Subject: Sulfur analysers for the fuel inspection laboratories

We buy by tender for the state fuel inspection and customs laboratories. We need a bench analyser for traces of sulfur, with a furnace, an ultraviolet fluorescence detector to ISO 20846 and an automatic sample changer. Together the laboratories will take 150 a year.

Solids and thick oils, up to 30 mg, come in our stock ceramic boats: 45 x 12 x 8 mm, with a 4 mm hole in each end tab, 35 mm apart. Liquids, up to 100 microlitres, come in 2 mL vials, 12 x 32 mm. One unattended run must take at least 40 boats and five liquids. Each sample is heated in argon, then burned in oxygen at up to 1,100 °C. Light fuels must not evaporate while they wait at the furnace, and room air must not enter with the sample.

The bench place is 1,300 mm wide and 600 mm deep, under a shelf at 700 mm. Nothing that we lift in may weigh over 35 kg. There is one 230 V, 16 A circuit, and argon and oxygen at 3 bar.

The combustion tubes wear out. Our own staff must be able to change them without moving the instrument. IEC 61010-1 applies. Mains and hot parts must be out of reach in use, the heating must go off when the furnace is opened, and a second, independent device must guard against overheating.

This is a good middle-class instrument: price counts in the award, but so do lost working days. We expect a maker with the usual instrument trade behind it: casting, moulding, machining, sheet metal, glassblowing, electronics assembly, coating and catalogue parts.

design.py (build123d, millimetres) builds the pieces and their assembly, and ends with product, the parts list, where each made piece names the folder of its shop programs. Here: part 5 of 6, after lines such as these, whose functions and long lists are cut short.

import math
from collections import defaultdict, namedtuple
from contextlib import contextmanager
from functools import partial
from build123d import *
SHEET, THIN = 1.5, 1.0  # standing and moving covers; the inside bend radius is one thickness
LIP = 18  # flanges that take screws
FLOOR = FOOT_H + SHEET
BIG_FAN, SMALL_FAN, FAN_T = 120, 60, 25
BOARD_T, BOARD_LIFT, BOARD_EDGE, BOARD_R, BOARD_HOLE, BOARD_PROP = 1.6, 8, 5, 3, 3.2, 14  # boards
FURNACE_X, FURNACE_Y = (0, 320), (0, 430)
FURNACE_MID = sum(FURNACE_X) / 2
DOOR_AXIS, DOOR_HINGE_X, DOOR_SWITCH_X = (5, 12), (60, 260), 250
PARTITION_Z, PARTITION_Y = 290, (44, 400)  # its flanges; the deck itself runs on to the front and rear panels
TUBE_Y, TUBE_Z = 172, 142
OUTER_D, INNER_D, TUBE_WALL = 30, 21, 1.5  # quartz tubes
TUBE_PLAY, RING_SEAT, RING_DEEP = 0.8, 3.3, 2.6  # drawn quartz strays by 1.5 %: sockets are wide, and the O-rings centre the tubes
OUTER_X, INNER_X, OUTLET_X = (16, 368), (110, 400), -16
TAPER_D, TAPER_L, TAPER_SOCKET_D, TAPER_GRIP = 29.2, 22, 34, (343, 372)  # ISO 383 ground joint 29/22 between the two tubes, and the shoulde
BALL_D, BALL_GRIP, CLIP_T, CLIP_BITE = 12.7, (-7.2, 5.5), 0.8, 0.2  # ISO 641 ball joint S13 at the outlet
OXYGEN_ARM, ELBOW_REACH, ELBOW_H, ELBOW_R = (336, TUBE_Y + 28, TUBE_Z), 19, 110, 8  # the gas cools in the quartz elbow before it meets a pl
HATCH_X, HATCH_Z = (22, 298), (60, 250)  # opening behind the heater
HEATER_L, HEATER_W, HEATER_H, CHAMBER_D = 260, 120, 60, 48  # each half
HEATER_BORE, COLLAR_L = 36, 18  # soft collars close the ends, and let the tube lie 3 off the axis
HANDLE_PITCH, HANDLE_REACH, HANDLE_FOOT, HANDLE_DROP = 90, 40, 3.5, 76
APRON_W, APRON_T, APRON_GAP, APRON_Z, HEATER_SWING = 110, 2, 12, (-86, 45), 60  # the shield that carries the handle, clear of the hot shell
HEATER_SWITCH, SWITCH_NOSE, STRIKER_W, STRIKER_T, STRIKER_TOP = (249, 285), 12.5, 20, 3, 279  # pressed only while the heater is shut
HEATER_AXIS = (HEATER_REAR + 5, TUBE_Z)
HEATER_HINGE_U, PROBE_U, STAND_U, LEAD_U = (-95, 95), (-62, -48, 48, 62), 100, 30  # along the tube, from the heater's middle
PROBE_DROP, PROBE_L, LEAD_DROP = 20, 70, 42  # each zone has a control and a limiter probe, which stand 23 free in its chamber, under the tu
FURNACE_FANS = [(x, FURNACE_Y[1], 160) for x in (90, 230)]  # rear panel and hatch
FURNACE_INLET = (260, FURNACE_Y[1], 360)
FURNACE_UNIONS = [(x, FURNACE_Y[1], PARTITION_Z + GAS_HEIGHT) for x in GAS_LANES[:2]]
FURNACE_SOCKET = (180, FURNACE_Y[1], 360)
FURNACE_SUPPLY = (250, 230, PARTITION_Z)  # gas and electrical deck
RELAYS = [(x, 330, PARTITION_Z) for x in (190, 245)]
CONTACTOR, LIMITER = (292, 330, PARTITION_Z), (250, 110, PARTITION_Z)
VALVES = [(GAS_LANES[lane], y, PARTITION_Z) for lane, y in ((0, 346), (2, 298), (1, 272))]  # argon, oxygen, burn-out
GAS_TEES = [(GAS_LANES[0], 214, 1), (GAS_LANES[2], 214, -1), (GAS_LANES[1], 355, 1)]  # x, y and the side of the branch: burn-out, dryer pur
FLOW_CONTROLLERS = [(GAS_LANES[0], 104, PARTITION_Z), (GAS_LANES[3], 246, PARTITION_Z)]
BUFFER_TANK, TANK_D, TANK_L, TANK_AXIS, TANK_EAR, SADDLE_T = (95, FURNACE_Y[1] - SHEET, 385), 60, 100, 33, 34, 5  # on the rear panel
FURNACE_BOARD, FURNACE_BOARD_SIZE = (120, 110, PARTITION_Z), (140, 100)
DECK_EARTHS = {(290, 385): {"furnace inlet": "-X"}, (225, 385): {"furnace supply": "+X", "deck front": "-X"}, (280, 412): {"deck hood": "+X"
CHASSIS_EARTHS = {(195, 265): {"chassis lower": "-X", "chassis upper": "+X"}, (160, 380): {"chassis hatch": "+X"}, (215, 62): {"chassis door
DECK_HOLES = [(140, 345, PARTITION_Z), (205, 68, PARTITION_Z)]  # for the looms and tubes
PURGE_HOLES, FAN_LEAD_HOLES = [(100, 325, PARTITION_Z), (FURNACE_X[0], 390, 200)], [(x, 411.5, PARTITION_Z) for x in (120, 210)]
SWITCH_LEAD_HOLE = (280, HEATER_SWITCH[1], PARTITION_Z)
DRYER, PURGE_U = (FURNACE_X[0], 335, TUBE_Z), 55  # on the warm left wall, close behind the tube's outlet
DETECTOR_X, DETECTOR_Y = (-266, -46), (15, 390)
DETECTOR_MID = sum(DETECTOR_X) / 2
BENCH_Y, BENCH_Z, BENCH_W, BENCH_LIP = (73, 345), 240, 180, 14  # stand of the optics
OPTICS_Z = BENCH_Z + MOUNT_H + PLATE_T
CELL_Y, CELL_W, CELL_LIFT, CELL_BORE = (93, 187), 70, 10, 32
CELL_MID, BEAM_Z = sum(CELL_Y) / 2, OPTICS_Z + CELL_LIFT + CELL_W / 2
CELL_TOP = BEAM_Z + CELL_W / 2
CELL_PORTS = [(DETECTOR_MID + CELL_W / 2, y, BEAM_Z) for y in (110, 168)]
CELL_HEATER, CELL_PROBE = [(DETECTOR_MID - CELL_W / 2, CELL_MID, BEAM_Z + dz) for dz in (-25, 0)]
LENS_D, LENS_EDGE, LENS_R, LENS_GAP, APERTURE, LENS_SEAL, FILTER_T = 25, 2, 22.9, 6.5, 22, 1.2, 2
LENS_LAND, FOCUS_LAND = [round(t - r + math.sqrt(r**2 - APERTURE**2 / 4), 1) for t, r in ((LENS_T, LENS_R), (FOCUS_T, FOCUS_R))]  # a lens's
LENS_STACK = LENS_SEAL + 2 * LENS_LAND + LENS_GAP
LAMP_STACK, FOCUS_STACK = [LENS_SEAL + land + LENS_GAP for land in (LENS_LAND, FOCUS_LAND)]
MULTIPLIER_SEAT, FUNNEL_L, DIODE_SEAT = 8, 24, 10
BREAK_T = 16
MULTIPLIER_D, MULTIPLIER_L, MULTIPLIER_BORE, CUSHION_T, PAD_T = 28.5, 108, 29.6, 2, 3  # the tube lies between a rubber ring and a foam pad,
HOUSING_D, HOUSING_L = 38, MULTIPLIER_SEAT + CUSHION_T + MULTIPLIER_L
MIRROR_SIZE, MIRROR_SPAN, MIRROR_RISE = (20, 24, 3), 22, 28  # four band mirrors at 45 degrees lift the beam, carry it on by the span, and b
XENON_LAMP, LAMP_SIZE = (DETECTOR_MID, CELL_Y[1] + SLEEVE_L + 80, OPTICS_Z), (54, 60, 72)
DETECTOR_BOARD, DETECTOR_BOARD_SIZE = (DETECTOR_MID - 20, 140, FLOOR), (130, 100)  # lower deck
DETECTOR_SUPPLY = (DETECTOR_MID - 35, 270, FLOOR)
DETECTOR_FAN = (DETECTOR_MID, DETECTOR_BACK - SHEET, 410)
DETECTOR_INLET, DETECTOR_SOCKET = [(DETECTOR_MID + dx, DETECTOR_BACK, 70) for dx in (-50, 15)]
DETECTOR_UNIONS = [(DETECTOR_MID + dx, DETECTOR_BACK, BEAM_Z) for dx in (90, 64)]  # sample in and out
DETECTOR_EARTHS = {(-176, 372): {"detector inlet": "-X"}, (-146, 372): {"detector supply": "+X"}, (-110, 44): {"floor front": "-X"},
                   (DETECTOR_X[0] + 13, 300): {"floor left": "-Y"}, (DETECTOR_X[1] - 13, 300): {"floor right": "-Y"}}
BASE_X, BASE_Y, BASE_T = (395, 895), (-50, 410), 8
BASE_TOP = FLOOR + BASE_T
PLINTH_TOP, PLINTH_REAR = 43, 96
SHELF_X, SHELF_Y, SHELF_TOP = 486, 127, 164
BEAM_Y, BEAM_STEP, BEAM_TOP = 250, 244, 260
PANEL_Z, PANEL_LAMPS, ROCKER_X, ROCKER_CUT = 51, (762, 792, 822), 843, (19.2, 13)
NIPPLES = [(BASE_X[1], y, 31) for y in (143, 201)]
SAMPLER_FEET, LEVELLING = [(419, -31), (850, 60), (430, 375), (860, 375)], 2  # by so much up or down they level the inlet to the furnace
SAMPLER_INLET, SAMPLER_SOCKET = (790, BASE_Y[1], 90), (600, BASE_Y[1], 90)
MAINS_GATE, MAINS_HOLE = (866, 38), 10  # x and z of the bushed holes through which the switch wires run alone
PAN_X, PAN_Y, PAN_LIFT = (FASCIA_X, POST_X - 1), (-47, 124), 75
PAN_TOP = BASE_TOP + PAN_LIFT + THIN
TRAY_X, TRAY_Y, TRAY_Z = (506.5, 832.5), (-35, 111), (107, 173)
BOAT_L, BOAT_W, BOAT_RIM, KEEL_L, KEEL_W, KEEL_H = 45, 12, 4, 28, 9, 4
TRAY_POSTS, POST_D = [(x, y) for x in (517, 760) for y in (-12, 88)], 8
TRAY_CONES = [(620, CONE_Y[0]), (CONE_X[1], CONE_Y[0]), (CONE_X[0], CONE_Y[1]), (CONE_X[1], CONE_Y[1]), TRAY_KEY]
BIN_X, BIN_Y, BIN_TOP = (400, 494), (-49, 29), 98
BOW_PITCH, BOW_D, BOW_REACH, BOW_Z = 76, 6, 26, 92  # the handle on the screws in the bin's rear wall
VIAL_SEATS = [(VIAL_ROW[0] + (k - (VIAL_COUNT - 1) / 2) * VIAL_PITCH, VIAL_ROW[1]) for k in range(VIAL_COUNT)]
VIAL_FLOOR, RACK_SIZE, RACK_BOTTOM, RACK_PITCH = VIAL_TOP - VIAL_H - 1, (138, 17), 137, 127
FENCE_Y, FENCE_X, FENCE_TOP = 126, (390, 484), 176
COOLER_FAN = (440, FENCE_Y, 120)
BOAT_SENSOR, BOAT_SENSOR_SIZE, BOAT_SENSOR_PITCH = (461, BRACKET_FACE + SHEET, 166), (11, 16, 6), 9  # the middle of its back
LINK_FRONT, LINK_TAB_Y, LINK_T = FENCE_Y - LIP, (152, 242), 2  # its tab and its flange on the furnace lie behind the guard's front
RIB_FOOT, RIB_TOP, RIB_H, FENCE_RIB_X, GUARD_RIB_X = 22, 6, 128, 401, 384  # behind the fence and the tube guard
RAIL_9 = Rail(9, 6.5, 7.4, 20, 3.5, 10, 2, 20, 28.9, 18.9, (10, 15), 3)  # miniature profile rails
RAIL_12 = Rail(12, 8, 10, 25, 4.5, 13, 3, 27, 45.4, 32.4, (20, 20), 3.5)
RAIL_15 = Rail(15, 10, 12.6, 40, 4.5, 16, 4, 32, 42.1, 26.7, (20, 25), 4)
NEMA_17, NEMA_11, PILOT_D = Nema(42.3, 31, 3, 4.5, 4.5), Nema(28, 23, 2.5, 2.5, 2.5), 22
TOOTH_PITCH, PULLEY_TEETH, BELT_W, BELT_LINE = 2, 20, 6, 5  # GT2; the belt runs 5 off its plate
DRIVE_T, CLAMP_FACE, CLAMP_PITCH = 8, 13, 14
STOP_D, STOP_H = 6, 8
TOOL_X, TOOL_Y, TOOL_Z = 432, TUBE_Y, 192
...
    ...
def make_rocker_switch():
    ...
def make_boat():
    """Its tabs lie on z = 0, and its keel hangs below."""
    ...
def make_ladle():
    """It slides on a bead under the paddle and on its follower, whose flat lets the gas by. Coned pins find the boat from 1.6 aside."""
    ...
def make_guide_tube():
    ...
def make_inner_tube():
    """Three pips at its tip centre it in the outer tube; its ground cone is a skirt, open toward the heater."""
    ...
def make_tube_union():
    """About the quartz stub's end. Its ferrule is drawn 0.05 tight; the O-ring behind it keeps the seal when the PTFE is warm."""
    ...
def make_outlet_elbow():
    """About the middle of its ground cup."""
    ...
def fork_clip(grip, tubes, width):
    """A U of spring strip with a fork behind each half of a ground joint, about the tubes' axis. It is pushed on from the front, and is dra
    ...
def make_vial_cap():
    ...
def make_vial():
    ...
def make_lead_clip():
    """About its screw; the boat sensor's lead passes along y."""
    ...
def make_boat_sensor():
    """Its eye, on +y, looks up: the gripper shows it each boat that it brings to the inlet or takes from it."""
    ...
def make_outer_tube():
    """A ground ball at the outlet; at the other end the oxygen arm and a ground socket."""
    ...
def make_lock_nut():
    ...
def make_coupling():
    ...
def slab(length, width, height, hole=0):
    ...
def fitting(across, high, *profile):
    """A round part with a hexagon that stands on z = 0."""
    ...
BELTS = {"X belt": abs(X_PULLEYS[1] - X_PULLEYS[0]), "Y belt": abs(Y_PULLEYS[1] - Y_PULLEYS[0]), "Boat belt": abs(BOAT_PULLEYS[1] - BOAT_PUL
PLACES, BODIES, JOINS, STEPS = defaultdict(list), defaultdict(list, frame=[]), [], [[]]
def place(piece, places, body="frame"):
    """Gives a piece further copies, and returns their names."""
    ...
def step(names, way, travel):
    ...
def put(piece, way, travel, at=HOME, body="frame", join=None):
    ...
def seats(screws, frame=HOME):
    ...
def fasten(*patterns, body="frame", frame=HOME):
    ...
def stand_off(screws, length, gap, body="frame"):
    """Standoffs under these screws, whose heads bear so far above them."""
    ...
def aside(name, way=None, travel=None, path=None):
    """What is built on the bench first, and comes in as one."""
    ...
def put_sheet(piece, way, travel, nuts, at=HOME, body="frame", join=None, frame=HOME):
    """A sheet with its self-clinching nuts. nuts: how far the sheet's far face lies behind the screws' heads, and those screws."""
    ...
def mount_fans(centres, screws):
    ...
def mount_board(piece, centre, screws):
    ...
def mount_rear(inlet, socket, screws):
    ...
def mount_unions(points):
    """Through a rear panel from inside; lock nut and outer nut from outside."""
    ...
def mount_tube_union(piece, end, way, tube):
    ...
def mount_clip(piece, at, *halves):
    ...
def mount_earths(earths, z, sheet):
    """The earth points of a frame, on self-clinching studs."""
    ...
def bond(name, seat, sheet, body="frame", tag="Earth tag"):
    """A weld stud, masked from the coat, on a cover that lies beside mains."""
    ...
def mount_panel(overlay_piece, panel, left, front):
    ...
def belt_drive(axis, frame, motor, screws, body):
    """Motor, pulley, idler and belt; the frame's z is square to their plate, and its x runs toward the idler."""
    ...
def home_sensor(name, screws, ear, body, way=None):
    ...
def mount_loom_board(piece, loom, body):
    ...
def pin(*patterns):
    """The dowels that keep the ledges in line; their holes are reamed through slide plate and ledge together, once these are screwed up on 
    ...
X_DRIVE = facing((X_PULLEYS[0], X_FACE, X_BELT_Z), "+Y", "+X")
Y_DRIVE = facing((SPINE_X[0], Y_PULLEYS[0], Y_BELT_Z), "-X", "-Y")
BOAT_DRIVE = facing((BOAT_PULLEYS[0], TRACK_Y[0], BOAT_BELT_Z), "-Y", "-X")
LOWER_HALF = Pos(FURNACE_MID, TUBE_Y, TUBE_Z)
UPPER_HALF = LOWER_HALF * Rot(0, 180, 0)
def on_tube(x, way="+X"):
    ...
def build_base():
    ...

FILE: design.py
def build_x_axis():
    put("Upright", "+Z", 20, [Pos(x, 0, 0) for x in UPRIGHT_X])
    fasten(UPRIGHT_SCREWS)
    put("Rail bed", "+Z", 20)
    fasten(BED_SCREWS)
    put("X rail", "+Z", 20, Pos(sum(BED_X) / 2, X_RAIL_Y, BED_Z[1]))
    fasten(X_RAIL_SCREWS)
    put("X drive plate", "+Y", 20)
    fasten(X_PLATE_SCREWS)
    belt_drive("X", X_DRIVE, "X motor", X_MOTOR_SCREWS, "frame")
    home_sensor("X", X_SENSOR_SCREW, "-X", "frame")
    for x in about(SADDLE_MID, X_BLOCK_GAP)[::-1]:
        put("Rail block 15", "-X", 130, Pos(x, X_RAIL_Y, BED_Z[1]), "carriage")
    with aside("saddle", "+Z", 30):
        put("Saddle", "+Z", 10, body="carriage")
        put("Flag pin", "-Z", 12, Pos(*X_FLAG, SADDLE_Z[0] - 10), "carriage", ("Saddle-1", "press"))
    fasten(SADDLE_SCREWS, body="carriage")
    put("Belt clamp", "+Y", 20, X_DRIVE * Pos(HANGER_X - X_PULLEYS[0], 0, CLAMP_FACE), "carriage")
    put("Hanger", "+Y", 20, body="carriage")
    fasten(HANGER_SCREWS, X_CLAMP_SCREWS, body="carriage")


def build_boat_drive():
    with aside("boat drive", path=[[10, 0, 0], [0, 0, 150]]):
        put("Track", "+Z", 10)
        put("Boat rail", "-Y", 20, facing((sum(BOAT_RAIL_X) / 2, TRACK_Y[0], BOAT_RAIL_Z), "-Y"))
        fasten(BOAT_RAIL_SCREWS)
        belt_drive("Boat", BOAT_DRIVE, "Belt motor", BOAT_MOTOR_SCREWS, "frame")
        put("Rail block 12", "+X", 90, facing((PUSHER_X, TRACK_Y[0], BOAT_RAIL_Z), "-Y"), "ladle")
        put("End stop", "-Y", 8, seats(BOAT_STOPS))
        home_sensor("boat", BOAT_HOME_SCREW, "+X", "frame")
        put("Belt clamp", "-Y", 20, BOAT_DRIVE * Pos(BOAT_PULLEYS[0] - PUSHER_X, 0, CLAMP_FACE), "ladle")
        put("Pusher", "-Y", 20, body="ladle")
        fasten(PUSHER_SCREWS, BOAT_CLAMP_SCREWS, body="ladle")
        put("Flag pin", "-Y", 20, facing((BOAT_FLAG_X, PUSHER_Y[0] + 1, BOAT_FLAG_Z), "+Y"), "ladle", ("Pusher-1", "press"))
        with aside("magnet yoke", "+Z", 15):
            put("Magnet yoke", "+Z", 10, body="ladle")
            for floor, way in magnet_seats():
                put("Drive magnet", way, 10, facing(floor, way), "ladle", ("Magnet yoke-1", "glue"))
        fasten(YOKE_SCREWS, body="ladle")
        put("Tube rest", "-Y", 15)
        fasten(REST_SCREWS)
        with aside("lid motor", "-X", 80):
            put("Lid bracket", "-X", 10)
            seat = facing((TRACK_X[0], *LID_AXIS), "-X", "-Y")
            step(place("Lid motor", seat) + place("Lid motor shaft", seat, "lid"), "+X", 25)
            fasten(LID_MOTOR_SCREWS)
        fasten(LID_BRACKET_SCREWS)
        coupling = facing((COUPLING_X, *LID_AXIS), "+X")
        put("Coupling", "-X", 20, coupling, "lid")
        put("Set screw", "+Z", 8, coupling * facing((0, 7.5, 14), "+Y"), "lid")
    fasten(TRACK_SCREWS)
    put("Set screw", "+Z", 8, facing((COUPLING_X + 4, LID_AXIS[0], LID_AXIS[1] + LID_SHAFT / 2 - SHAFT_FLAT + 5), "+Z"), "lid")


def build_inlet():
    put("Inlet shield", "+Z", 20)
    fasten(SHIELD_SCREWS)
    stand_off(SINK_SCREWS, SINK_LIFT, SINK_Z[1] - SINK_Z[0])
    with aside("inlet", "+Z", 70):
        put("Inlet block", "+Z", 10)
        put("Cooler", "-Z", 10, Pos(LOAD_X, TUBE_Y, SINK_Z[1]), join=("Inlet block-1", "glue"))  # thermal adhesive
        put("Inlet spacer", "-Z", 10, [Pos(x, y, SINK_Z[1]) for x, y, _ in COOLER_SCREWS.at])
        put("Inlet gasket", "-Z", 10, join=("Inlet block-1", "glue"))  # self-adhesive, as is the pad
        put("Inlet pad", "-Y", 10, join=("Inlet block-1", "glue"))
        put("Heat sink", "-Z", 20)
        fasten(COOLER_SCREWS)
        put("Lid seal", "+Z", 10, Pos(LOAD_X, TUBE_Y, INLET_Z[1] - GROOVE_DEEP + LID_CORD / 2))
        put("Lid shaft", "+X", 90, body="lid")
        put("Lid", "+Z", 10, body="lid")
        put("Lid link", "-X", 13, body="lid")
        put("Lid link", "+X", 14, Pos(LID_L + LINK_W, 0, 0), "lid")
        fasten(*LID_SCREWS, body="lid")
        home_sensor("lid", LID_SENSOR_SCREW, "-Z", "frame", way="-Z")
        put("Lid vane", "+Y", 15, body="lid")
        fasten(VANE_SCREW, body="lid")
        put("Septum", "+Z", 10, Pos(PORT_X, TUBE_Y, INLET_Z[1] - PORT_DEEP))
        put("Septum cap", "+Z", 10, Pos(PORT_X, TUBE_Y, INLET_Z[1]))
        for piece, port in zip(("Gas elbow", "Flush elbow"), PURGE_PORTS):
            put(piece, "+Y", 8, facing(port, "+Y"))
    fasten(SINK_SCREWS)
    put("Thermistor", "-Y", 10, facing(INLET_PROBE, "-Y"))


def build_ladle():
    with aside("guide tube", path=[[12, 0, 0], [0, 0, 60]]):
        put("Guide tube", "+Z", 10)
        put("Gland plate", "-X", 20, Pos(INLET_X[1] - INLET_X[0] + GLAND_PLATE_T, 0, 0))
        put("Guide tube seal", "-X", 20, on_tube(INLET_X[1] - RING_DEEP / 2), join=("Guide tube-1", "press"))  # each tube is gripped by its squeezed O-ring
    fasten(GUIDE_GLAND_SCREWS)
    STEPS[-1][-1] = {"put": STEPS[-1][-1]["put"], "path": [[11, 0, 0], [0, 0, -3], [0, -80, 0], [0, 0, 150]]}  # from the front, the rear one under the tube
    mount_tube_union("Argon union", SIDE_ARM, "+Y", "Guide tube-1")
    with aside("ladle", "-X", 430):
        put("Ladle", "+Z", 10, body="ladle", join=("Drive magnet-1", "magnet"))
        put("Quartz boat", "+Z", 15, Pos(LOAD_X, TUBE_Y, LADLE_Z + KEEL_H), "ladle", ("Ladle-1", "rests"))
    put("Inner tube seal", "-X", 10, on_tube(INLET_X[0] + RING_DEEP / 2))
    put("Gland plate", "-X", 10)
    fasten(TUBE_GLAND_SCREWS)


def build_tubes():
    """They lie drawn back by 15 until the modules stand linked and levelled."""
    with aside("tubes", "+X", 430):
        put("Outer tube", "+Z", 10, on_tube(0))
        put("Wool plug", "+X", 350, on_tube(45), join=("Outer tube-1", "press"))
        put("Inner tube", "+X", 270, on_tube(INNER_X[0]), join=("Inner tube seal-1", "press"))
        mount_clip("Joint clip", Pos(0, TUBE_Y, TUBE_Z), "Outer tube-1", "Inner tube-1")
    mount_tube_union("Oxygen union", OXYGEN_ARM, "+Y", "Outer tube-1")


def build_outlet():
    ball = Pos(OUTLET_X, TUBE_Y, TUBE_Z)
    put("Slot cover", "-X", 25)
    fasten(SLOT_COVER_SCREWS)
    put("Outlet elbow", "-X", 10, ball)
    mount_clip("Ball clip", ball, "Outer tube-1", "Outlet elbow-1")
    mount_tube_union("Outlet union", (OUTLET_X - ELBOW_REACH, TUBE_Y, TUBE_Z + ELBOW_H), "+Z", "Outlet elbow-1")
    put("Outlet cover", "-Y", 240)
    fasten(OUTLET_COVER_SCREWS)

def build_changer_covers():
    for side, (piece, way) in enumerate((("Beam end left", "-X"), ("Beam end right", "+X"))):
        with aside(piece.lower(), way, 30):
            patterns = [s._replace(at=[p for p in s.at if abs(p[0] - BASE_X[side]) < LIP]) for s in (BEAM_FRONT_SCREWS, BEAM_CAP_SCREWS, *BEAM_REAR_SCREWS)]
            put_sheet(piece, way, 10, [(2 * SHEET, *patterns)])
            put("Bumper", opposite(way), 10, facing((inset(BASE_X, SHEET)[side], X_RAIL_Y, SADDLE_FLOOR - 4), opposite(way)), join=(piece + "-1", "glue"))
        fasten(END_FOOT_SCREWS[side])
    put("Beam front", "+Z", 260)
    fasten(BEAM_FRONT_SCREWS)
    put("Mains bush", "-Y", 5, facing((MAINS_GATE[0], BEAM_Y, MAINS_GATE[1]), "-Y"), join=("Beam front-1", "press"))  # bushes snap in
    put("Beam cap", "+Z", 30)
    fasten(BEAM_CAP_SCREWS)
    with aside("beam rear", path=[[0, 0, 14], [0, 80, 0]]):
        put_sheet("Beam rear", "+Z", 10, [(3 + SHEET, SAMPLER_REAR_SCREWS[0])])
        bond("beam rear", facing((812, BASE_Y[1] - SHEET, 62), "-Y", "+X"), "Beam rear-1")
        put("Loom shelf", "-Y", 60, join=("Beam rear-1", "weld"))
    fasten(*BEAM_REAR_SCREWS)
    mount_rear(SAMPLER_INLET, SAMPLER_SOCKET, SAMPLER_REAR_SCREWS)
    with aside("shelf cover", "+X", 420):
        put("Shelf cover", "+Z", 10)
        bond("shelf cover", facing((630, SHELF_Y + SHEET, 80), "+Y", "-Z"), "Shelf cover-1")
        put("Mains bush", "-Y", 5, facing((MAINS_GATE[0], SHELF_Y, MAINS_GATE[1]), "-Y"), join=("Shelf cover-1", "press"))
        put("Hose nipple", "+X", 20, [facing(p, "+X") for p in NIPPLES])
        put("Thin nut M5", "-X", 16, [facing(p, "+X") * Pos(0, 0, -SHEET - 2.7) for p in NIPPLES])
    fasten(SHELF_SIDE_SCREWS, SHELF_FOOT_SCREWS)
    for screws, gap in ((SHELF_PROPS, 0), (SHELF_LID_SCREWS, SHEET)):
        stand_off(screws, round(SHELF_TOP - SHEET - BASE_TOP), gap)
    with aside("shelf lid", path=[[0, 0, 2], [0, -2.5, 0], [0, 0, 40]]):
        put("Shelf lid", "+Z", 10)
        put("Vial rack", "-Z", 30)
        fasten(RACK_SCREWS)
    fasten(SHELF_LID_SCREWS)
    with aside("fascia", (1, -1, 0), 40):
        put("Fascia", "+Z", 10)
        put("Post cap", "+Z", 80, join=("Fascia-1", "weld"))  # TIG, ground flush
        bond("fascia", facing((620, BASE_Y[0] + SHEET, 50), "+Y", "+X"), "Fascia-1")
        put("Fascia overlay", "-Y", 10, join=("Fascia-1", "glue"))
        put("Lamp", "+Y", 10, [facing((x, BASE_Y[0] + SHEET + 1, PANEL_Z), "-Y") for x in PANEL_LAMPS], join=("Fascia-1", "glue"))
        put("Rocker switch", "-Y", 20, facing((ROCKER_X, BASE_Y[0], PANEL_Z + 3), "-Y"), join=("Fascia-1", "press"))  # its own lugs snap in
    fasten(FASCIA_SCREWS)
    with aside("fence", path=[[0, 0, 0.2], [0, -100, 0], [0, 0, 160]]):
        put_sheet("Fence", "+Z", 10, [(FAN_T + 2 * SHEET, COOLER_FAN_SCREWS)])
        put("Rib", "+Y", 10, Pos(FENCE_RIB_X, FENCE_Y + SHEET, BASE_TOP), join=("Fence-1", "weld"))
        put("Fan duct", "+Y", 15)
        fasten(DUCT_SCREWS)
    fasten(FENCE_SCREWS)
    put("Cooler fan", "-Y", 30, facing(COOLER_FAN, "-Y"))
    put("Fan guard", "-Y", 30, facing(COOLER_FAN, "-Y") * Pos(0, 0, FAN_T))
    with aside("boat sensor", "-Y", 30):
        put("Sensor bracket", "-Y", 10)
        put("Sensor holder", "+Y", 15)
        put("Boat sensor", "-Y", 10, facing(BOAT_SENSOR, "-Y"))
        put("Lead clip", "-Y", 10, facing(LEAD_CLIP_SCREW.at[0], "-Y") * Pos(0, 0, -SHEET))
        fasten(HOLDER_SCREW, BOAT_SENSOR_SCREWS, LEAD_CLIP_SCREW)
    fasten(COOLER_FAN_SCREWS._replace(at=COOLER_FAN_SCREWS.at[:3]), COOLER_FAN_SCREWS._replace(length=35, at=[BOAT_SENSOR_SEAT]))
    stand_off(PLINTH_SCREWS, round(PLINTH_TOP - SHEET - BASE_TOP), SHEET)
    put("Plinth", "+Z", 30)
    fasten(PLINTH_SCREWS)
    for screws in (PAN_SCREWS, POST_STUDS):
        stand_off(screws, PAN_LIFT, THIN)
    with aside("pan", "+Z", 90):
        put("Pan", "+Z", 10)
        put("Tray guide", "+Z", 10)
        put("Tray cone", "+Z", 10, [Pos(x, y, PAN_TOP) for x, y in TRAY_CONES])
        fasten(TRAY_GUIDE_SCREWS, CONE_SCREWS)
    fasten(PAN_SCREWS)
    put("Tray post", "+Z", 10, seats(POST_STUDS))


def build_arm():
    put("Deck", "+Z", 20, body="carriage")
    fasten(DECK_SADDLE_SCREWS, body="carriage")
    put("Arm bracket", "+Z", 20, body="carriage")
    fasten(BRACKET_FOOT_SCREWS, body="carriage")
    put("Spine", "+Z", 40, body="carriage")
    fasten(BRACKET_WALL_SCREWS, body="carriage")
    put("Y rail", "-X", 20, facing((SPINE_X[0], sum(Y_RAIL_Y) / 2, Y_RAIL_Z), "-X"), "carriage")
    fasten(Y_RAIL_SCREWS, body="carriage")
    belt_drive("Y", Y_DRIVE, "Belt motor", Y_MOTOR_SCREWS, "carriage")
    put("Rail block 12", "-Y", 290, facing((SPINE_X[0], Y_BLOCK, Y_RAIL_Z), "-X"), "head")
    put("End stop", "-X", 8, seats(Y_STOPS), "carriage")
    home_sensor("Y", Y_SENSOR_SCREW, "+Y", "carriage")
    mount_loom_board("Carriage board", CARRIAGE_BOARD, "carriage")
    for screws in (ARM_SCREWS, CARRIAGE_SCREWS):
        stand_off(screws, round(ARM_STANDOFF), THIN, "carriage")


def build_head():
    put("Belt clamp", "-X", 20, Y_DRIVE * Pos(Y_PULLEYS[0] - Y_BLOCK, 0, CLAMP_FACE), "head")
    put("Head plate", "-X", 20, body="head")
    fasten(Y_BLOCK_SCREWS, Y_CLAMP_SCREWS, body="head")
    put("Flag pin", "-X", 20, facing((BACK_X[0] - 1, *Y_FLAG), "+X"), "head", ("Head plate-1", "press"))
    put("Z rail", "-X", 20, facing((BACK_X[0], Z_RAIL_Y, sum(Z_RAIL_Z) / 2), "-X", "+Z"), "head")
    fasten(Z_RAIL_SCREWS, body="head")
    for z in Z_BLOCKS:
        put("Rail block 9", "+Z", 120, facing((BACK_X[0], Z_RAIL_Y, z), "-X", "+Z"), "slide")
    put("End stop", "-X", 8, seats(Z_STOPS), "head")
    home_sensor("Z", Z_SENSOR_SCREW, "+Z", "head")
    with aside("slide", "-X", 60):
        put("Slide plate", "+X", 10, body="slide")
        put("Short flag pin", "+X", 12, facing((SLIDE_X[0], *Z_FLAG), "+X"), "slide", ("Slide plate-1", "press"))
        put("Ledge", "-X", 20, [Pos(0, 0, z - LEDGE_Z[1]) for z in LEDGE_Z], "slide")
        fasten(*LEDGE_SCREWS, body="slide")
        pin(*LEDGE_DOWELS[:2])
        for k, z in enumerate(LEDGE_Z):
            put("Ball bush", "+Z", 15, [Pos(x, y, z + LEDGE_T - BUSH_SEAT) for x, y in GUIDE_RODS], "slide", (f"Ledge-{k + 1}", "glue"))
        home_sensor("plunger", PLUNGER_SENSOR_SCREW, "-X", "slide")
        build_gripper()
        build_syringe_drive()
    fasten(Z_BLOCK_SCREWS, body="slide")
    mount_loom_board("Slide board", SLIDE_BOARD, "slide")
    put("Cheek", "-X", 10, body="slide")
    fasten(*CHEEK_SCREWS, body="slide")
    put("Z motor plate", "+Z", 10, body="head")
    fasten(MOTOR_PLATE_SCREWS, body="head")
    put("Plate bush", "+Z", 10, Pos(*SENSOR_WAY, BACK_Z[1] + MOTOR_PLATE_T), "head", ("Z motor plate-1", "press"))
    seat = facing((*Z_SCREW, BACK_Z[1] + MOTOR_PLATE_T), "-Z", "-X")
    step(place("Z motor", seat, "head") + place("Z screw", seat, "Z screw"), "+Z", Z_SCREW_L + 10)
    fasten(Z_MOTOR_SCREWS, body="head")
    mount_loom_board("Head board", HEAD_BOARD, "head")


def build_gripper():
    springs = [Pos(x, y, GRIPPER_Z[1]) for x, y in GUIDE_RODS]
    with aside("gripper", "-Z", 40):
        put("Gripper body", "+Z", 10, body="gripper")
        with aside("fingers", "+Z", 60):
            put("Front finger", "-Y", 10, Pos(TOOL_X, TOOL_Y, 0), "front finger")
            put("Finger spring", "+Y", 20, facing((TOOL_X + FINGER_SPRING_U, TOOL_Y - FINGER_GAP / 2 - 1.5, FINGER_SPRING_Z), "+Y"), "front finger")
            put("Rear finger", "+Y", 10, Pos(TOOL_X, TOOL_Y, 0), "rear finger")
        put("Finger pin", "-X", 32, [facing((GRIPPER_X[0] + 0.5, y, PIVOT_Z), "+X") for y in about(TOOL_Y, 2 * PIVOT_V)], "gripper", ("Gripper body-1", "press"))
        put("Needle foot", "-Z", 40, body="gripper")
        fasten(NEEDLE_FOOT_SCREWS, body="gripper")
        seat = Pos(TOOL_X, SOLENOID_Y, SOLENOID_PAD_Z[1])
        step(place("Solenoid", seat, "gripper") + place("Solenoid plunger", seat, "solenoid"), "+Z", 20)
        fasten(SOLENOID_SCREWS, body="gripper")
        stand_off(GUIDE_STOP_STUD._replace(at=[(*GUIDE_STOP_STUD.at[0][:2], GRIPPER_Z[1] + GUIDE_STOP)]), GUIDE_STOP, 0, "gripper")
        put("Guide spring", "+Z", 10, springs, "gripper")
    put("Guide rod", "+Z", 125, springs, "gripper")


def build_syringe_drive():
    seat = Pos(TOOL_X, TOOL_Y, SYRINGE_Z)
    step(place("Syringe", seat, "slide") + place("Syringe plunger", seat, "plunger"), "+Z", 170)
    fasten(FLANGE_THUMB_SCREW, body="slide")
    with aside("slider", "+Y", 14):
        put("Slider", "+Z", 10, body="plunger")
        put("Plunger nut", "+Z", 20, Pos(*PLUNGER_SCREW, SLIDER_Z[1] - NUT_POCKET), "plunger")
        fasten(PLUNGER_NUT_SCREWS, body="plunger")
    put("Flag pin", "+Z", 30, Pos(*PLUNGER_FLAG, SLIDER_Z[0] - 9), "plunger", ("Slider-1", "press"))
    put("Keeper", "-Y", 10, body="plunger")
    put("Jam nut", "+Z", 10, Pos(TOOL_X, TOOL_Y, SLIDER_Z[1]), "plunger")
    fasten(*KEEPER_SCREWS, BUTTON_THUMB_SCREW, body="plunger")
    put("Plunger rod", "+Z", 40, [Pos(x, y, SYRINGE_Z - ROD_SEAT) for x, y in PLUNGER_RODS], "slide")
    with aside("plunger motor", "+Z", PLUNGER_SCREW_L + 5):
        put("Top ledge", "+Z", 20, body="slide")
        seat = facing((*PLUNGER_SCREW, PLUNGER_MOTOR_Z), "-Z")
        step(place("Plunger motor", seat, "slide") + place("Plunger screw", seat, "plunger screw"), "+Z", PLUNGER_SCREW_L + 5)
        fasten(PLUNGER_MOTOR_SCREWS, body="slide")
    fasten(TOP_LEDGE_SCREWS, body="slide")
    pin(LEDGE_DOWELS[2])
    put("Z nut", "+Z", 20, Pos(*Z_SCREW, PLUNGER_MOTOR_Z), "slide")
    fasten(Z_NUT_SCREWS, body="slide")


def build_arm_covers():
    with aside("arm cover", "+X", 70):
        put("Arm cover", "+Z", 10, body="carriage")
        put("Arm nose", "-Y", 20, body="carriage", join=("Arm cover-1", "weld"))  # TIG, ground flush
    with aside("carriage cover", "+Z", 140):
        put("Carriage cover", "+Z", 10, body="carriage")
        put("Carriage wrap", "-X", 120, body="carriage", join=("Carriage cover-1", "weld"))
    fasten(ARM_SCREWS, CARRIAGE_SCREWS, body="carriage")
    with aside("head cover", "+Z", 340):
        put("Head cover", "+Z", 10, body="head")
        put("Head side", "-X", 20, body="head", join=("Head cover-1", "weld"))
        put("Head roof", (0, 1, 1), 30, body="head", join=("Head cover-1", "weld"))
        JOINS.append(["Head roof-1", "Head side-1", "weld"])
    fasten(HEAD_SCREWS, body="head")


def build_heater():
    with aside("heater", path=[[0, 0, 4], [0, -320, 0]]):
        for frame, body, way in ((LOWER_HALF, "frame", "+Z"), (UPPER_HALF, "upper heater", "-Z")):
            with aside(body + " half", opposite(way), 70):
                others = [SHELL_STAND, SHELL_PROBE] if body == "frame" else [SHELL_STAND._replace(at=SHELL_STAND.at[:2])]
                nuts = [(2 + SHEET, SHELL_HINGE), (SHEET, SHELL_FRONT), (2 * SHEET, *others)]
                shell = put_sheet("Heater shell", way, 10, nuts, frame, body, frame=frame)
                bond("lower shell" if body == "frame" else "upper shell", frame * facing((0, HEATER_W / 2, -LEAD_DROP - 2), "+Y", "-Z"), shell, body, "Hot earth tag")
                half, = put("Heater half", way, 70, frame, body)
                put("Tube collar", way, 25, [frame * Pos(u, 0, 0) for u in about(0, HEATER_L - 2 * SHEET - COLLAR_L - 0.5)], body, (half, "glue"))  # ceramic cement
                put("Lead bush", "+Y", 10, [frame * facing((u, HEATER_W / 2, -LEAD_DROP), "+Y") for u in about(0, 2 * LEAD_U)], body, (shell, "glue"))  # ceramic cement
                if frame is UPPER_HALF:
                    put_sheet("Heater shield", "-Y", 10, [(HANDLE_FOOT + APRON_T, HANDLE_SCREWS)], body=body)
                    put("Heater handle", "-Y", 10, body=body)
                    put("Striker", "+Z", 10, body=body)
                    fasten(APRON_SCREWS, HANDLE_SCREWS, STRIKER_SCREWS, body=body)
                else:
                    fasten(SHELL_FRONT, frame=frame)
        hinges = [Pos(FURNACE_MID + u, *HEATER_AXIS) for u in HEATER_HINGE_U]
        step(place("Heater hinge", hinges) + place("Heater hinge leaf", hinges, "upper heater"), "+Y", 15)
        fasten(SHELL_HINGE, frame=LOWER_HALF)
        fasten(SHELL_HINGE, frame=UPPER_HALF, body="upper heater")
        put("Thermocouple", "+Y", PROBE_L + 5, [LOWER_HALF * facing((u, HEATER_W / 2, -PROBE_DROP), "+Y") for u in PROBE_U])
        fasten(SHELL_PROBE, frame=LOWER_HALF)
        for turn, feet in ((0, STAND_FOOT_SCREWS.at[2:]), (180, STAND_FOOT_SCREWS.at[:2])):
            put_sheet("Heater stand", "-Z", 20, [(2 * SHEET, STAND_FOOT_SCREWS._replace(at=feet))], Pos(FURNACE_MID, TUBE_Y, 0) * Rot(0, 0, turn))
        fasten(SHELL_STAND, frame=LOWER_HALF)
    fasten(STAND_FOOT_SCREWS)

def build_furnace():
    put_sheet("Furnace chassis", "+Z", 10, [(4 + SHEET, FURNACE_FEET), (2 * SHEET, DOOR_HINGE_SCREWS), (LINK_T + SHEET, LINK_WALL_SCREWS), (2 * SHEET, SLOT_COVER_SCREWS, OUTLET_COVER_SCREWS), (3 + SHEET, DRYER_SCREWS)])
    nuts = [(2 * SHEET, *HOOD_SCREWS), (3 + SHEET, CATCH_SCREWS, DOOR_SWITCH_SCREWS, HEATER_SWITCH_SCREWS, *DECK_SCREWS), (BOARD_LIFT + BOARD_T + SHEET, FURNACE_BOARD_SCREWS)]
    put_sheet("Partition", "+Z", 60, nuts, join=("Furnace chassis-1", "weld"))  # spot welded
    put_sheet("Furnace rear", "+Y", 40, [(2 * SHEET, *HOOD_REAR_SCREWS, HATCH_SCREWS), (3 + SHEET, FURNACE_REAR_SCREWS[0])], join=("Furnace chassis-1", "weld"))
    put("Outlet back", "-X", 10, join=("Furnace chassis-1", "weld"))
    mount_earths(CHASSIS_EARTHS, FLOOR, "Furnace chassis-1")
    for points, way in ((GAS_HOLES, "-X"), (PURGE_HOLES[1:], "+X")):
        put("Tube bush", way, 10, [facing(p, way) * Pos(0, 0, SHEET) for p in points], join=("Furnace chassis-1", "press"))
    put("Tube bush", "+Z", 10, [Pos(p) for p in (PURGE_HOLES[0], *FAN_LEAD_HOLES, SWITCH_LEAD_HOLE)], join=("Partition-1", "press"))
    put("Loom bush", "+Z", 10, [Pos(p) for p in DECK_HOLES], join=("Partition-1", "press"))
    put("Cabinet foot", "-Z", 10, seats(FURNACE_FEET))
    fasten(FURNACE_FEET)
    mount_rear(FURNACE_INLET, FURNACE_SOCKET, FURNACE_REAR_SCREWS)
    mount_unions(FURNACE_UNIONS)
    mount_earths(DECK_EARTHS, PARTITION_Z, "Partition-1")
    for piece, spots in (("Small supply", [FURNACE_SUPPLY]), ("Relay", RELAYS), ("Contactor", [CONTACTOR]), ("Limiter", [LIMITER]), ("Gas valve", VALVES)):
        put(piece, "+Z", 220, [Pos(p) for p in spots])
    put("Flow controller", "+Z", 220, [facing(p, "+Z", way) for p, way in zip(FLOW_CONTROLLERS, ("+X", "-X"))])  # argon flows to the front, and oxygen to the rear
    put("Gas tee", "+Z", 220, [facing((x, y, PARTITION_Z), "+Z", "+X" if side > 0 else "-X") for x, y, side in GAS_TEES])
    put("Dryer", "-X", 20, facing(DRYER, "-X", "+Z"))
    fasten(FURNACE_SUPPLY_SCREWS, *DECK_SCREWS, DRYER_SCREWS)
    put("Buffer tank", "+Z", 160, facing(BUFFER_TANK, "-Y", "+Z"))
    fasten(TANK_SCREWS)
    mount_board("Furnace board", FURNACE_BOARD, FURNACE_BOARD_SCREWS)
    build_heater()
    for piece, x, turn, screws in (("Door catch", FURNACE_MID, 0, CATCH_SCREWS), ("Door switch", DOOR_SWITCH_X, 0, DOOR_SWITCH_SCREWS), ("Heater switch", HEATER_SWITCH[0], 180, HEATER_SWITCH_SCREWS)):
        put(piece, "-Z", 20, Pos(x, screws.at[0][1], PARTITION_Z - SHEET) * Rot(0, 0, turn))
        fasten(screws)
    put("Door buffer", "+Z", 10)
    put("Thick washer", "-Z", 5, [Pos(p) for p in BUFFER_SCREWS.at])
    fasten(BUFFER_SCREWS)
    build_tubes()
    with aside("rear hatch", "+Y", 40):
        put("Rear hatch", "+Y", 10)
        bond("rear hatch", facing((FURNACE_MID, FURNACE_Y[1], HATCH_Z[0] + 20), "-Y", "-Z"), "Rear hatch-1")
        mount_fans(FURNACE_FANS, FURNACE_FAN_SCREWS)
    fasten(HATCH_SCREWS)
    with aside("hood", "+Z", 250):
        put("Hood", "+Z", 10)
        bond("hood", facing((FURNACE_X[1] - SHEET, 380, 440), "-X", "-Z"), "Hood-1")
    fasten(*HOOD_SCREWS, *HOOD_REAR_SCREWS)
    with aside("furnace front", "-Y", 70):
        put("Furnace front", "+Z", 10)
        for screws, shift in zip(FRONT_SCREWS, (0, FURNACE_X[1] - 3 * SHEET)):
            put_sheet("Furnace strip", "+Y", 50, [(2 * SHEET, screws)], Pos(shift, 0, 0), join=("Furnace front-1", "weld"))
        bond("furnace front", facing((200, SHEET, 425), "+Y", "+X"), "Furnace front-1")
        mount_panel("Furnace overlay", "Furnace front-1", FURNACE_X[0], FURNACE_Y[0])
        put("Badge", "-Y", 10, join=("Furnace front-1", "glue"))
    fasten(*FRONT_SCREWS)
    with aside("door", "-Y", 60):
        put("Door", "+Z", 10, body="door")
        bond("door", facing((FURNACE_MID, SHEET, 27), "+Y", "+X"), "Door-1", "door")
        hinges = [Pos(x, *DOOR_AXIS) for x in DOOR_HINGE_X]
        put("Weld stud", "+Y", 5, seats(DOOR_STUDS), "door", ("Door-1", "weld"))
        step(place("Door hinge leaf", hinges, "door") + place("Door hinge", hinges), "+Y", 50)  # the hinges go on after the door is coated
        for piece, lift in (("Washer M4", SHEET), ("Nut M4", SHEET + WASHER_T)):
            put(piece, "+Y", 12, [seat * Pos(0, 0, lift) for seat in seats(DOOR_STUDS)], "door")
        put_sheet("Grille", "+Y", 50, [(2 * SHEET, GRILLE_SCREWS)], body="door")
        put_sheet("Grip", "+Y", 50, [(2 * SHEET, GRIP_SCREWS)], body="door")
        fasten(GRIP_SCREWS, GRILLE_SCREWS, body="door")
    fasten(DOOR_HINGE_SCREWS)


def lens_pair(seat, way):
    """Two lenses, crown to crown, and the spacer between them, from the seat outward."""
    put("Lens", way, 30, seat)
    put("Lens spacer", way, 30, seat * Pos(0, 0, LENS_LAND))
    put("Lens", way, 30, seat * Pos(0, 0, 2 * LENS_LAND + LENS_GAP) * Rot(180, 0, 0))


def build_cell():
    put("Cell", "+Z", 10)
    front, rear, top = facing((DETECTOR_MID, CELL_Y[0], BEAM_Z), "-Y"), facing((DETECTOR_MID, CELL_Y[1], BEAM_Z), "+Y"), Pos(DETECTOR_MID, CELL_MID, CELL_TOP)
    put("Cap seal", "-Y", 10, front * Pos(0, 0, -0.8))
    put("End cap", "-Y", 10, front)
    fasten(END_CAP_SCREWS)
    put("Reference diode", "-Y", 20, front * Pos(0, 0, DIODE_SEAT), join=("End cap-1", "glue"))
    with aside("focus lens", "+Y", 20):
        put("Lens sleeve", "+Y", 10, rear)
        put("Lens spacer", "-Y", 30, rear * Pos(0, 0, LENS_SEAL + FOCUS_LAND))
        put("Focus lens", "-Y", 30, rear * Pos(0, 0, LENS_SEAL))
        put("Lens seal", "-Y", 10, rear * Pos(0, 0, LENS_SEAL / 2))
    fasten(SLEEVE_SCREWS)
    put("Lens seal", "+Z", 30, top * Pos(0, 0, LENS_SEAL / 2 - LENS_STACK - FILTER_T))
    lens_pair(top * Pos(0, 0, LENS_SEAL - LENS_STACK - FILTER_T), "+Z")
    put("Band filter", "+Z", 10, top * Pos(0, 0, -FILTER_T))
    put("Multiplier spacer", "+Z", 10, top)
    top *= Pos(0, 0, BREAK_T)
    put("Multiplier housing", "+Z", 10, top)
    fasten(HOUSING_SCREWS)
    put("Multiplier cushion", "+Z", MULTIPLIER_L + 5, top * Pos(0, 0, MULTIPLIER_SEAT))
    put("Photomultiplier", "+Z", MULTIPLIER_L + 5, top * Pos(0, 0, MULTIPLIER_SEAT + CUSHION_T))
    put("Multiplier pad", "+Z", 10, top * Pos(0, 0, HOUSING_L))
    put("Multiplier cap", "+Z", 20, top)
    fasten(*COWL_SCREWS, frame=top)
    put("Gas fitting", "+X", 8, [facing(p, "+X") for p in CELL_PORTS])
    put("Cell heater", "-X", 55, facing(CELL_HEATER, "+X"), join=("Cell-1", "glue"))
    put("Thermistor", "-X", 10, facing(CELL_PROBE, "-X"))


def build_detector():
    put_sheet("Detector floor", "+Z", 10, [(4 + SHEET, DETECTOR_FEET), (2 * SHEET, *SIDE_FLOOR_SCREWS), (BOARD_LIFT + BOARD_T + SHEET, DETECTOR_BOARD_SCREWS)])
    put_sheet("Detector rear", "+Y", 40, [(2 * SHEET, *SIDE_REAR_SCREWS, DETECTOR_TOP_SCREWS), (3 + SHEET, DETECTOR_REAR_SCREWS[0])], join=("Detector floor-1", "weld"))  # spot welded
    mount_earths(DETECTOR_EARTHS, FLOOR, "Detector floor-1")
    put("Cabinet foot", "-Z", 10, seats(DETECTOR_FEET))
    fasten(DETECTOR_FEET)
    mount_fans([DETECTOR_FAN], DETECTOR_FAN_SCREWS)
    mount_rear(DETECTOR_INLET, DETECTOR_SOCKET, DETECTOR_REAR_SCREWS)
    mount_unions(DETECTOR_UNIONS)
    put("Small supply", "+Z", 60, Pos(DETECTOR_SUPPLY))
    fasten(DETECTOR_SUPPLY_SCREWS)
    mount_board("Detector board", DETECTOR_BOARD, DETECTOR_BOARD_SCREWS)
    with aside("optics", "+Z", 500):
        put("Optical plate", "+Z", 10)
        put("Cell spacer", "+Z", 10, [Pos(x, y, OPTICS_Z) for x, y, _ in CELL_SCREWS.at])
        with aside("cell", "+Z", 20):
            build_cell()
        fasten(CELL_SCREWS)
        with aside("mirror filter", "+Z", 100):
            put("Filter housing", "+Z", 10)
            put("Band mirror", "+X", 30, [seat * Pos(0, 0, -MIRROR_SIZE[2]) for seat in mirror_seats()], join=("Filter housing-1", "glue"))  # low-outgassing epoxy
            put("Filter lid", "+X", 10)
            fasten(FILTER_LID_SCREWS)
        fasten(FILTER_SCREWS)
        with aside("lamp", "+Z", 90):
            floor = facing((DETECTOR_MID, XENON_LAMP[1] - LAMP_SIZE[1] / 2 + LAMP_STACK, BEAM_Z), "-Y")
            put("Xenon lamp", "+Z", 10, Pos(XENON_LAMP))
            for piece, lift in (("Lens seal", LENS_SEAL / 2), ("Lens", LENS_SEAL), ("Lens spacer", LENS_SEAL + LENS_LAND)):  # the mirror filter's face holds them in
                put(piece, "-Y", 20, floor * Pos(0, 0, lift))
        fasten(LAMP_SCREWS)
        put("Rubber mount", "-Z", 10, [Pos(x, y, BENCH_Z) for x, y, _ in MOUNT_SCREWS.at])
        with aside("optics stand", "-Z", 20):
            put_sheet("Optics stand", "+Z", 10, [(2 * SHEET, BENCH_SCREWS)])
            for way, shift in (("-X", 0), ("+X", BENCH_W + SHEET)):
                put("Optics brace", way, 10, Pos(shift, 0, 0), join=("Optics stand-1", "weld"))  # TIG, along the walls and the top
        fasten(MOUNT_SCREWS)
    fasten(BENCH_SCREWS)
    with aside("detector front", "+Z", 500):
        put("Detector front", "+Z", 10)
        for screws, shift in zip(SIDE_STRIP_SCREWS, (0, DETECTOR_X[1] - DETECTOR_X[0] - 3 * SHEET)):
            put_sheet("Detector strip", "+Y", 50, [(2 * SHEET, screws)], Pos(shift, 0, 0), join=("Detector front-1", "weld"))
        bond("detector front", facing((-140, DETECTOR_Y[0] + SHEET, 110), "+Y", "-Z"), "Detector front-1")
        put("Detector top", "+Z", 30, join=("Detector front-1", "weld"))
        mount_panel("Detector overlay", "Detector front-1", DETECTOR_X[0], DETECTOR_Y[0])
    fasten(DETECTOR_TOP_SCREWS)
    for name, way, inner, shift in zip(("left side", "right side"), ("-X", "+X"), inset(DETECTOR_X, SHEET), (0, DETECTOR_X[1] - DETECTOR_X[0] - SHEET)):
        with aside(name, way, 20):
            side, = put("Detector side", way, 10, Pos(shift, 0, 0))
            bond(name, facing((inner, 270, 100), opposite(way), "-Z"), side)
    fasten(*SIDE_STRIP_SCREWS, *SIDE_FLOOR_SCREWS, *SIDE_REAR_SCREWS)


def build():
    for stage in (build_base, build_x_axis, build_inlet, build_boat_drive, build_ladle, build_changer_covers, build_arm, build_head, build_arm_covers):
        stage()
    with aside("bin", "+Z", 60):
        put("Bin", "+Z", 10, join=("Plinth-1", "rests"))
        put("Bin handle", "+Y", 10, facing((sum(BIN_X) / 2, BIN_Y[1], BOW_Z), "+Y"))
        fasten(BOW_SCREWS)
    for x, y in VIAL_SEATS:
        vial = place("Vial", Pos(x, y, VIAL_FLOOR)) + place("Vial cap", Pos(x, y, VIAL_FLOOR))
        step(vial, "+Z", 40)
        JOINS.append([vial[0], "Vial rack-1", "rests"])
    put("Tray", "+Z", 70)
    JOINS.extend(["Tray-1", f"Tray post-{k + 1}", "rests"] for k in range(len(TRAY_POSTS)))
    put("Boat", "+Z", 10, [Pos(x, y, TRAY_Z[1]) for x, y in boat_seats()], join=("Tray-1", "rests"))
    with aside("furnace", "-X", 60):
        build_furnace()
    fasten(LINK_WALL_SCREWS)
    STEPS[-1][-1] = {"put": STEPS[-1][-1]["put"], "path": [[9, 0, 0], [0, -250, 0]]}  # from the front, between furnace and changer
    build_outlet()
    with aside("tube guard", "+Z", 160):
        put("Tube guard", "+Z", 10)
        put("Rib", "+Y", 10, Pos(GUARD_RIB_X, FENCE_Y + SHEET, BASE_TOP + LINK_T), join=("Tube guard-1", "weld"))
    fasten(GUARD_SCREWS)
    with aside("detector", "-X", 100):
        build_detector()


def copies(piece, shape):
    return [spot * shape for spot in PLACES[piece]]


def joint(name, kind, on, moves, at, way, span=None, **more):
    return {"name": name, "type": kind, "on": on, "moves": moves, "at": list(at), "axis": list(WAYS[way]), **({"range": list(span)} if span else {}), **more}


def belt_joints(axis, frame, on, way):
    spots = {"pulley": frame, "idler": frame * Pos(BELTS[f"{axis} belt"], 0, 0)}
    return [joint(f"{axis} {wheel}", "hinge", on, f"{axis} {wheel}", (spot * Pos(0, 0, BELT_LINE)).position, way) for wheel, spot in spots.items()]


def belt_couples(axis, slide, number, sign):
    turn = sign * 360 / (PULLEY_TEETH * TOOTH_PITCH)
    return [{"follows": f"{axis} pulley", "drive": slide, "ratio": turn, "between": [f"Pulley-{number}", f"Belt clamp-{number}"], "belt": f"{axis} belt-1"},
            {"follows": f"{axis} idler", "drive": f"{axis} pulley", "between": [f"Idler-{number}", f"Pulley-{number}"], "belt": f"{axis} belt-1"}]


def on(copy, x, y, z):
    """A point of a copy, given in its own frame."""
    piece, number = copy.rsplit("-", 1)
    return tuple((PLACES[piece][int(number) - 1] * Pos(x, y, z)).position)


def plug(board, plugs, name):
    return on(board + "-1", *plugs[name], BOARD_T)


def run(body, start, legs, end=None):
    """The corners of a cable's way on one body. "x40" goes on to x = 40, "x40,z9" slants, and a bare letter goes to the end's coordinate."""
    corners = [list(start)]
    for leg in legs.split():
        corners.append(list(corners[-1]))
        for move in leg.split(","):
            axis = "xyz".index(move[0])
            corners[-1][axis] = float(move[1:]) if move[1:] else end[axis]
    return body, [Vector(*c) for c in corners]


def cable(d, finish, *runs):
    """Corners are rounded to three diameters; between two runs the cable hangs free."""
    through = []
    for body, corners in runs:
        ways = [(b - a).normalized() for a, b in zip(corners, corners[1:])]
        points = [(corners[0], ways[0])]
        for corner, before, after in zip(corners[1:], ways, ways[1:]):
            back = 3.2 * d * math.tan(math.radians(before.get_angle(after)) / 2)
            points += [(corner - before * back, before), (corner + after * back, after)]
        through += [[body, [round(v, 2) for v in p], [round(v, 3) for v in way]] for p, way in points + [(corners[-1], ways[-1])]]
    return {"d": d, "finish": finish, "through": through}


def lead(kind, start, legs, end, body="frame"):
    return cable(*kind, run(body, start, legs, end))

if __name__ == "__main__":
    build()
    assembly = Compound(children=[
        *copies("Base plate", make_base_plate()),  # Base plate
        *copies("Changer foot", spindle((0, LEVELLING - 12), (4, LEVELLING - 12), (4, LEVELLING), (15.5, LEVELLING), (14.5, FLOOR - 1.5), (13, FLOOR), (0, FLOOR))),  # Changer foot
        *copies("Large supply", power_supply(159, 97, LARGE_SUPPLY_HOLES)),  # Large supply
        *copies("Earth tag", make_earth_tag()),  # Earth tag
        *copies("Hot earth tag", make_earth_tag()),  # Hot earth tag
        *copies("Lock washer", sleeve(7.6, 4.1, LOCK_T)),  # Lock washer
        *copies("Thick washer", sleeve(9, 3.2, 1)),  # Thick washer
        *copies("Pan screw M3x12", screw("Pan", 3, 12)),  # Pan screw M3x12
        *copies("Cap screw M4x8", screw("Cap", 4, 8)),  # Cap screw M4x8
        *copies("Standoff M3x8", standoff(3, 8)),  # Standoff M3x8
        *copies("Motion board", make_motion_board()),  # Motion board
        *copies("Pan screw M3x6", screw("Pan", 3, 6)),  # Pan screw M3x6
        *copies("Link plate", make_link_plate()),  # Link plate
        *copies("Joint screen", make_joint_screen()),  # Joint screen
        *copies("Clinch nut", spindle((1.5, -0.9), (2.1, -0.9), (2.1, 0), (3.15, 0), (3.15, 1.5), (1.5, 1.5))),  # Clinch nut
        *copies("Pan screw M3x8", screw("Pan", 3, 8)),  # Pan screw M3x8
        *copies("Upright", make_upright()),  # Upright
        *copies("Cap screw M5x20", screw("Cap", 5, 20)),  # Cap screw M5x20
        *copies("Rail bed", make_rail_bed()),  # Rail bed
        *copies("Cap screw M4x25", screw("Cap", 4, 25)),  # Cap screw M4x25
        *copies("X rail", profile_rail(RAIL_15, X_RAIL_L)),  # X rail
        *copies("Cap screw M3x12", screw("Cap", 3, 12)),  # Cap screw M3x12
        *copies("X drive plate", make_x_drive_plate()),  # X drive plate
        *copies("Cap screw M4x16", screw("Cap", 4, 16)),  # Cap screw M4x16
        *copies("X motor", stepper(NEMA_17, 40, 5)),  # X motor
        *copies("X motor shaft", motor_shaft(5, 24, 15)),  # X motor shaft
        *copies("Pulley", make_pulley()),  # Pulley
        *copies("Set screw", spindle((0, -5), (1.15, -5), (1.5, -4.6), (1.5, 0), (0.8, 0), (0.8, -2), (0, -2))),  # Set screw
        *copies("Idler", make_idler()),  # Idler
        *copies("Idler sleeve", spindle((2.55, 0), (4.5, 0), (4.5, 0.4), (3.5, 0.4), (3.5, 9.6), (4.5, 9.6), (4.5, 10), (2.55, 10))),  # Idler sleeve
        *copies("Cover screw M5x25", screw("Cover", 5, 25)),  # Cover screw M5x25
        *copies("Lock nut", make_lock_nut()),  # Lock nut
        *copies("X belt", timing_belt(BELTS["X belt"])),  # X belt
        *copies("Home sensor", make_home_sensor()),  # Home sensor
        *copies("Rail block 15", rail_block(RAIL_15)),  # Rail block 15
        *copies("Saddle", make_saddle()),  # Saddle
        *copies("Flag pin", spindle((0, 0), (1.5, 0), (1.5, 16), (0, 16))),  # Flag pin
        *copies("Belt clamp", make_belt_clamp()),  # Belt clamp
        *copies("Hanger", make_hanger()),  # Hanger
        *copies("Cap screw M3x10", screw("Cap", 3, 10)),  # Cap screw M3x10
        *copies("Tapping screw 2.9x13", screw("Tapping", 2.9, 13)),  # Tapping screw 2.9x13
        *copies("Inlet shield", make_inlet_shield()),  # Inlet shield
        *copies("Standoff M4x85", standoff(4, 85)),  # Standoff M4x85
        *copies("Inlet block", make_inlet_block()),  # Inlet block
        *copies("Cooler", slab(COOLER_W, COOLER_W, COOLER_T)),  # Cooler
        *copies("Inlet spacer", sleeve(6, 3.2, COOLER_T)),  # Inlet spacer
        *copies("Heat sink", make_heat_sink()),  # Heat sink
        *copies("Inlet gasket", make_inlet_gasket()),  # Inlet gasket
        *copies("Inlet pad", make_inlet_pad()),  # Inlet pad
        *copies("Cap screw M3x20", screw("Cap", 3, 20)),  # Cap screw M3x20
        *copies("Lid seal", make_lid_seal()),  # Lid seal
        *copies("Lid shaft", make_lid_shaft()),  # Lid shaft
        *copies("Lid", make_lid()),  # Lid
        *copies("Lid link", make_lid_link()),  # Lid link
        *copies("Cap screw M3x8", screw("Cap", 3, 8)),  # Cap screw M3x8
        *copies("Lid vane", make_lid_vane()),  # Lid vane
        *copies("Cap screw M2x6", screw("Cap", 2, 6)),  # Cap screw M2x6
        *copies("Septum", spindle((0, 0), (3.5, 0), (3.5, SEPTUM_T), (0, SEPTUM_T))),  # Septum
        *copies("Septum cap", make_septum_cap()),  # Septum cap
        *copies("Gas fitting", make_gas_fitting()),  # Gas fitting
        *copies("Gas elbow", make_gas_elbow()),  # Gas elbow
        *copies("Flush elbow", make_flush_elbow()),  # Flush elbow
        *copies("Thermistor", fitting(5.5, 4, (0, -6), (1.5, -6), (1.5, 0), (2.2, 0), (2.2, 7), (0, 7))),  # Thermistor
        *copies("Track", make_track()),  # Track
        *copies("Boat rail", profile_rail(RAIL_12, BOAT_RAIL_X[1] - BOAT_RAIL_X[0])),  # Boat rail
        *copies("Belt motor", stepper(NEMA_17, 34, 5)),  # Belt motor
        *copies("Belt motor shaft", motor_shaft(5, 24, 15)),  # Belt motor shaft
        *copies("Boat belt", timing_belt(BELTS["Boat belt"])),  # Boat belt
        *copies("Rail block 12", rail_block(RAIL_12)),  # Rail block 12
        *copies("End stop", spindle((0, -5), (1.5, -5), (1.5, 0), (STOP_D / 2, 0), (STOP_D / 2, STOP_H), (0, STOP_H))),  # End stop
        *copies("Pusher", make_pusher()),  # Pusher
        *copies("Tapping screw 2.9x16", screw("Tapping", 2.9, 16)),  # Tapping screw 2.9x16
        *copies("Magnet yoke", make_magnet_yoke()),  # Magnet yoke
        *copies("Drive magnet", spindle((0, 0), (MAGNET_D / 2 - 0.15, 0), (MAGNET_D / 2, 0.2), (MAGNET_D / 2, MAGNET_T - 0.2), (MAGNET_D / 2 - 0.15, MAGNET_T), (0, MAGNET_T))),  # Drive magnet
        *copies("Tube rest", make_tube_rest()),  # Tube rest
        *copies("Lid bracket", make_lid_bracket()),  # Lid bracket
        *copies("Lid motor", make_lid_motor()),  # Lid motor
        *copies("Lid motor shaft", motor_shaft(6, 20, 12)),  # Lid motor shaft
        *copies("Coupling", make_coupling()),  # Coupling
        *copies("Guide tube", make_guide_tube()),  # Guide tube
        *copies("Guide tube seal", o_ring(21, 2)),  # Guide tube seal
        *copies("Argon union", make_tube_union()),  # Argon union
        *copies("Oxygen union", make_tube_union()),  # Oxygen union
        *copies("Union seal", o_ring(STUB_D, 1.5)),  # Union seal
        *copies("Ladle", make_ladle()),  # Ladle
        *copies("Quartz boat", make_boat()),  # Quartz boat
        *copies("Inner tube", make_inner_tube()),  # Inner tube
        *copies("Inner tube seal", o_ring(21, 2)),  # Inner tube seal
        *copies("Outer tube", make_outer_tube()),  # Outer tube
        *copies("Joint clip", fork_clip(TAPER_GRIP, (OUTER_D, INNER_D), 35)),  # Joint clip
        *copies("Outlet elbow", make_outlet_elbow()),  # Outlet elbow
        *copies("Ball clip", fork_clip(BALL_GRIP, (STUB_D, STUB_D), 14)),  # Ball clip
        *copies("Wool plug", sleeve(OUTER_D - 2 * TUBE_WALL, 4, 30)),  # Wool plug
        *copies("Gland plate", make_gland_plate()),  # Gland plate

        *copies("Beam end left", make_beam_end_left()),  # Beam end left
        *copies("Bumper", spindle((0, 0), (4, 0), (3.5, BUMPER_H), (0, BUMPER_H))),  # Bumper
        *copies("Beam end right", make_beam_end_right()),  # Beam end right
        *copies("Beam front", make_beam_front()),  # Beam front
        *copies("Cover screw M3x6", screw("Cover", 3, 6)),  # Cover screw M3x6
        *copies("Mains bush", bush(MAINS_HOLE, 1, 1.5)),  # Mains bush
        *copies("Beam cap", make_beam_cap()),  # Beam cap
        *copies("Beam rear", make_beam_rear()),  # Beam rear
        *copies("Weld stud", spindle((0, 0), (2.75, 0), (2.75, STUD_COLLAR), (2, STUD_COLLAR), (2, 10), (0, 10))),  # Weld stud
        *copies("Nut M4", nut(4, 7, 3.2)),  # Nut M4
        *copies("Loom shelf", make_loom_shelf()),  # Loom shelf
        *copies("Mains inlet", panel_socket((27, 31.5), (50, 36), 3, 40, 26)),  # Mains inlet
        *copies("Serial socket", panel_socket((19, 11), (31, 12.5), 1, 25, 10)),  # Serial socket
        *copies("Standoff M4x138", standoff(4, 138)),  # Standoff M4x138
        *copies("Shelf cover", make_shelf_cover()),  # Shelf cover
        *copies("Hose nipple", make_hose_nipple()),  # Hose nipple
        *copies("Thin nut M5", nut(5, 8, 2.7)),  # Thin nut M5
        *copies("Shelf lid", make_shelf_lid()),  # Shelf lid
        *copies("Vial rack", make_vial_rack()),  # Vial rack
        *copies("Vial", make_vial()),  # Vial
        *copies("Vial cap", make_vial_cap()),  # Vial cap
        *copies("Cover screw M4x8", screw("Cover", 4, 8)),  # Cover screw M4x8
        *copies("Fascia", make_fascia()),  # Fascia
        *copies("Post cap", make_post_cap()),  # Post cap
        *copies("Fascia overlay", make_fascia_overlay()),  # Fascia overlay
        *copies("Lamp", spindle((0, -4), (0.6, -4), (0.6, 0), (1.9, 0), (1.9, 1), (1.5, 1), (1.5, 3.7), (0.9, 4.9), (0, 5.2))),  # Lamp
        *copies("Rocker switch", make_rocker_switch()),  # Rocker switch
        *copies("Fence", make_fence()),  # Fence
        *copies("Fan duct", make_fan_duct()),  # Fan duct
        *copies("Tapping screw 2.9x9.5", screw("Tapping", 2.9, 9.5)),  # Tapping screw 2.9x9.5
        *copies("Rib", make_rib()),  # Rib
        *copies("Cooler fan", fan(SMALL_FAN)),  # Cooler fan
        *copies("Fan guard", make_fan_guard()),  # Fan guard
        *copies("Sensor bracket", make_sensor_bracket()),  # Sensor bracket
        *copies("Boat sensor", make_boat_sensor()),  # Boat sensor
        *copies("Sensor holder", make_sensor_holder()),  # Sensor holder
        *copies("Lead clip", make_lead_clip()),  # Lead clip
        *copies("Cap screw M2x8", screw("Cap", 2, 8)),  # Cap screw M2x8
        *copies("Cap screw M2x4", screw("Cap", 2, 4)),  # Cap screw M2x4
        *copies("Pan screw M3x30", screw("Pan", 3, 30)),  # Pan screw M3x30
        *copies("Pan screw M3x35", screw("Pan", 3, 35)),  # Pan screw M3x35
        *copies("Standoff M3x17", standoff(3, 17)),  # Standoff M3x17
        *copies("Plinth", make_plinth()),  # Plinth
        *copies("Standoff M4x75", standoff(4, 75)),  # Standoff M4x75
        *copies("Pan", make_pan()),  # Pan
        *copies("Tray guide", make_tray_guide()),  # Tray guide
        *copies("Tray cone", make_tray_cone()),  # Tray cone
        *copies("Tray post", make_tray_post()),  # Tray post
        *copies("Deck", make_deck()),  # Deck
        *copies("Arm bracket", make_arm_bracket()),  # Arm bracket
        *copies("Cap screw M4x12", screw("Cap", 4, 12)),  # Cap screw M4x12
        *copies("Spine", make_spine()),  # Spine
        *copies("Board spacer", sleeve(6, 3.2, LOOM_LIFT)),  # Board spacer
        *copies("Carriage board", make_carriage_board()),  # Carriage board
        *copies("Head board", make_head_board()),  # Head board
        *copies("Slide board", make_slide_board()),  # Slide board
        *copies("Y rail", profile_rail(RAIL_12, Y_RAIL_Y[1] - Y_RAIL_Y[0])),  # Y rail
        *copies("Y belt", timing_belt(BELTS["Y belt"])),  # Y belt
        *copies("Standoff M3x37", standoff(3, 37)),  # Standoff M3x37
        *copies("Head plate", make_head_plate()),  # Head plate
        *copies("Cap screw M3x6", screw("Cap", 3, 6)),  # Cap screw M3x6
        *copies("Z rail", profile_rail(RAIL_9, Z_RAIL_Z[1] - Z_RAIL_Z[0])),  # Z rail
        *copies("Rail block 9", rail_block(RAIL_9)),  # Rail block 9
        *copies("Slide plate", make_slide_plate()),  # Slide plate
        *copies("Short flag pin", spindle((0, 0), (1.5, 0), (1.5, 10), (0, 10))),  # Short flag pin
        *copies("Ledge", make_ledge()),  # Ledge
        *copies("Dowel", spindle((0, 0), (1.2, 0), (1.5, 0.3), (1.5, 7.7), (1.2, 8), (0, 8))),  # Dowel
        *copies("Ball bush", sleeve(BUSH_D, ROD_D, BUSH_L)),  # Ball bush
        *copies("Pan screw M3x10", screw("Pan", 3, 10)),  # Pan screw M3x10
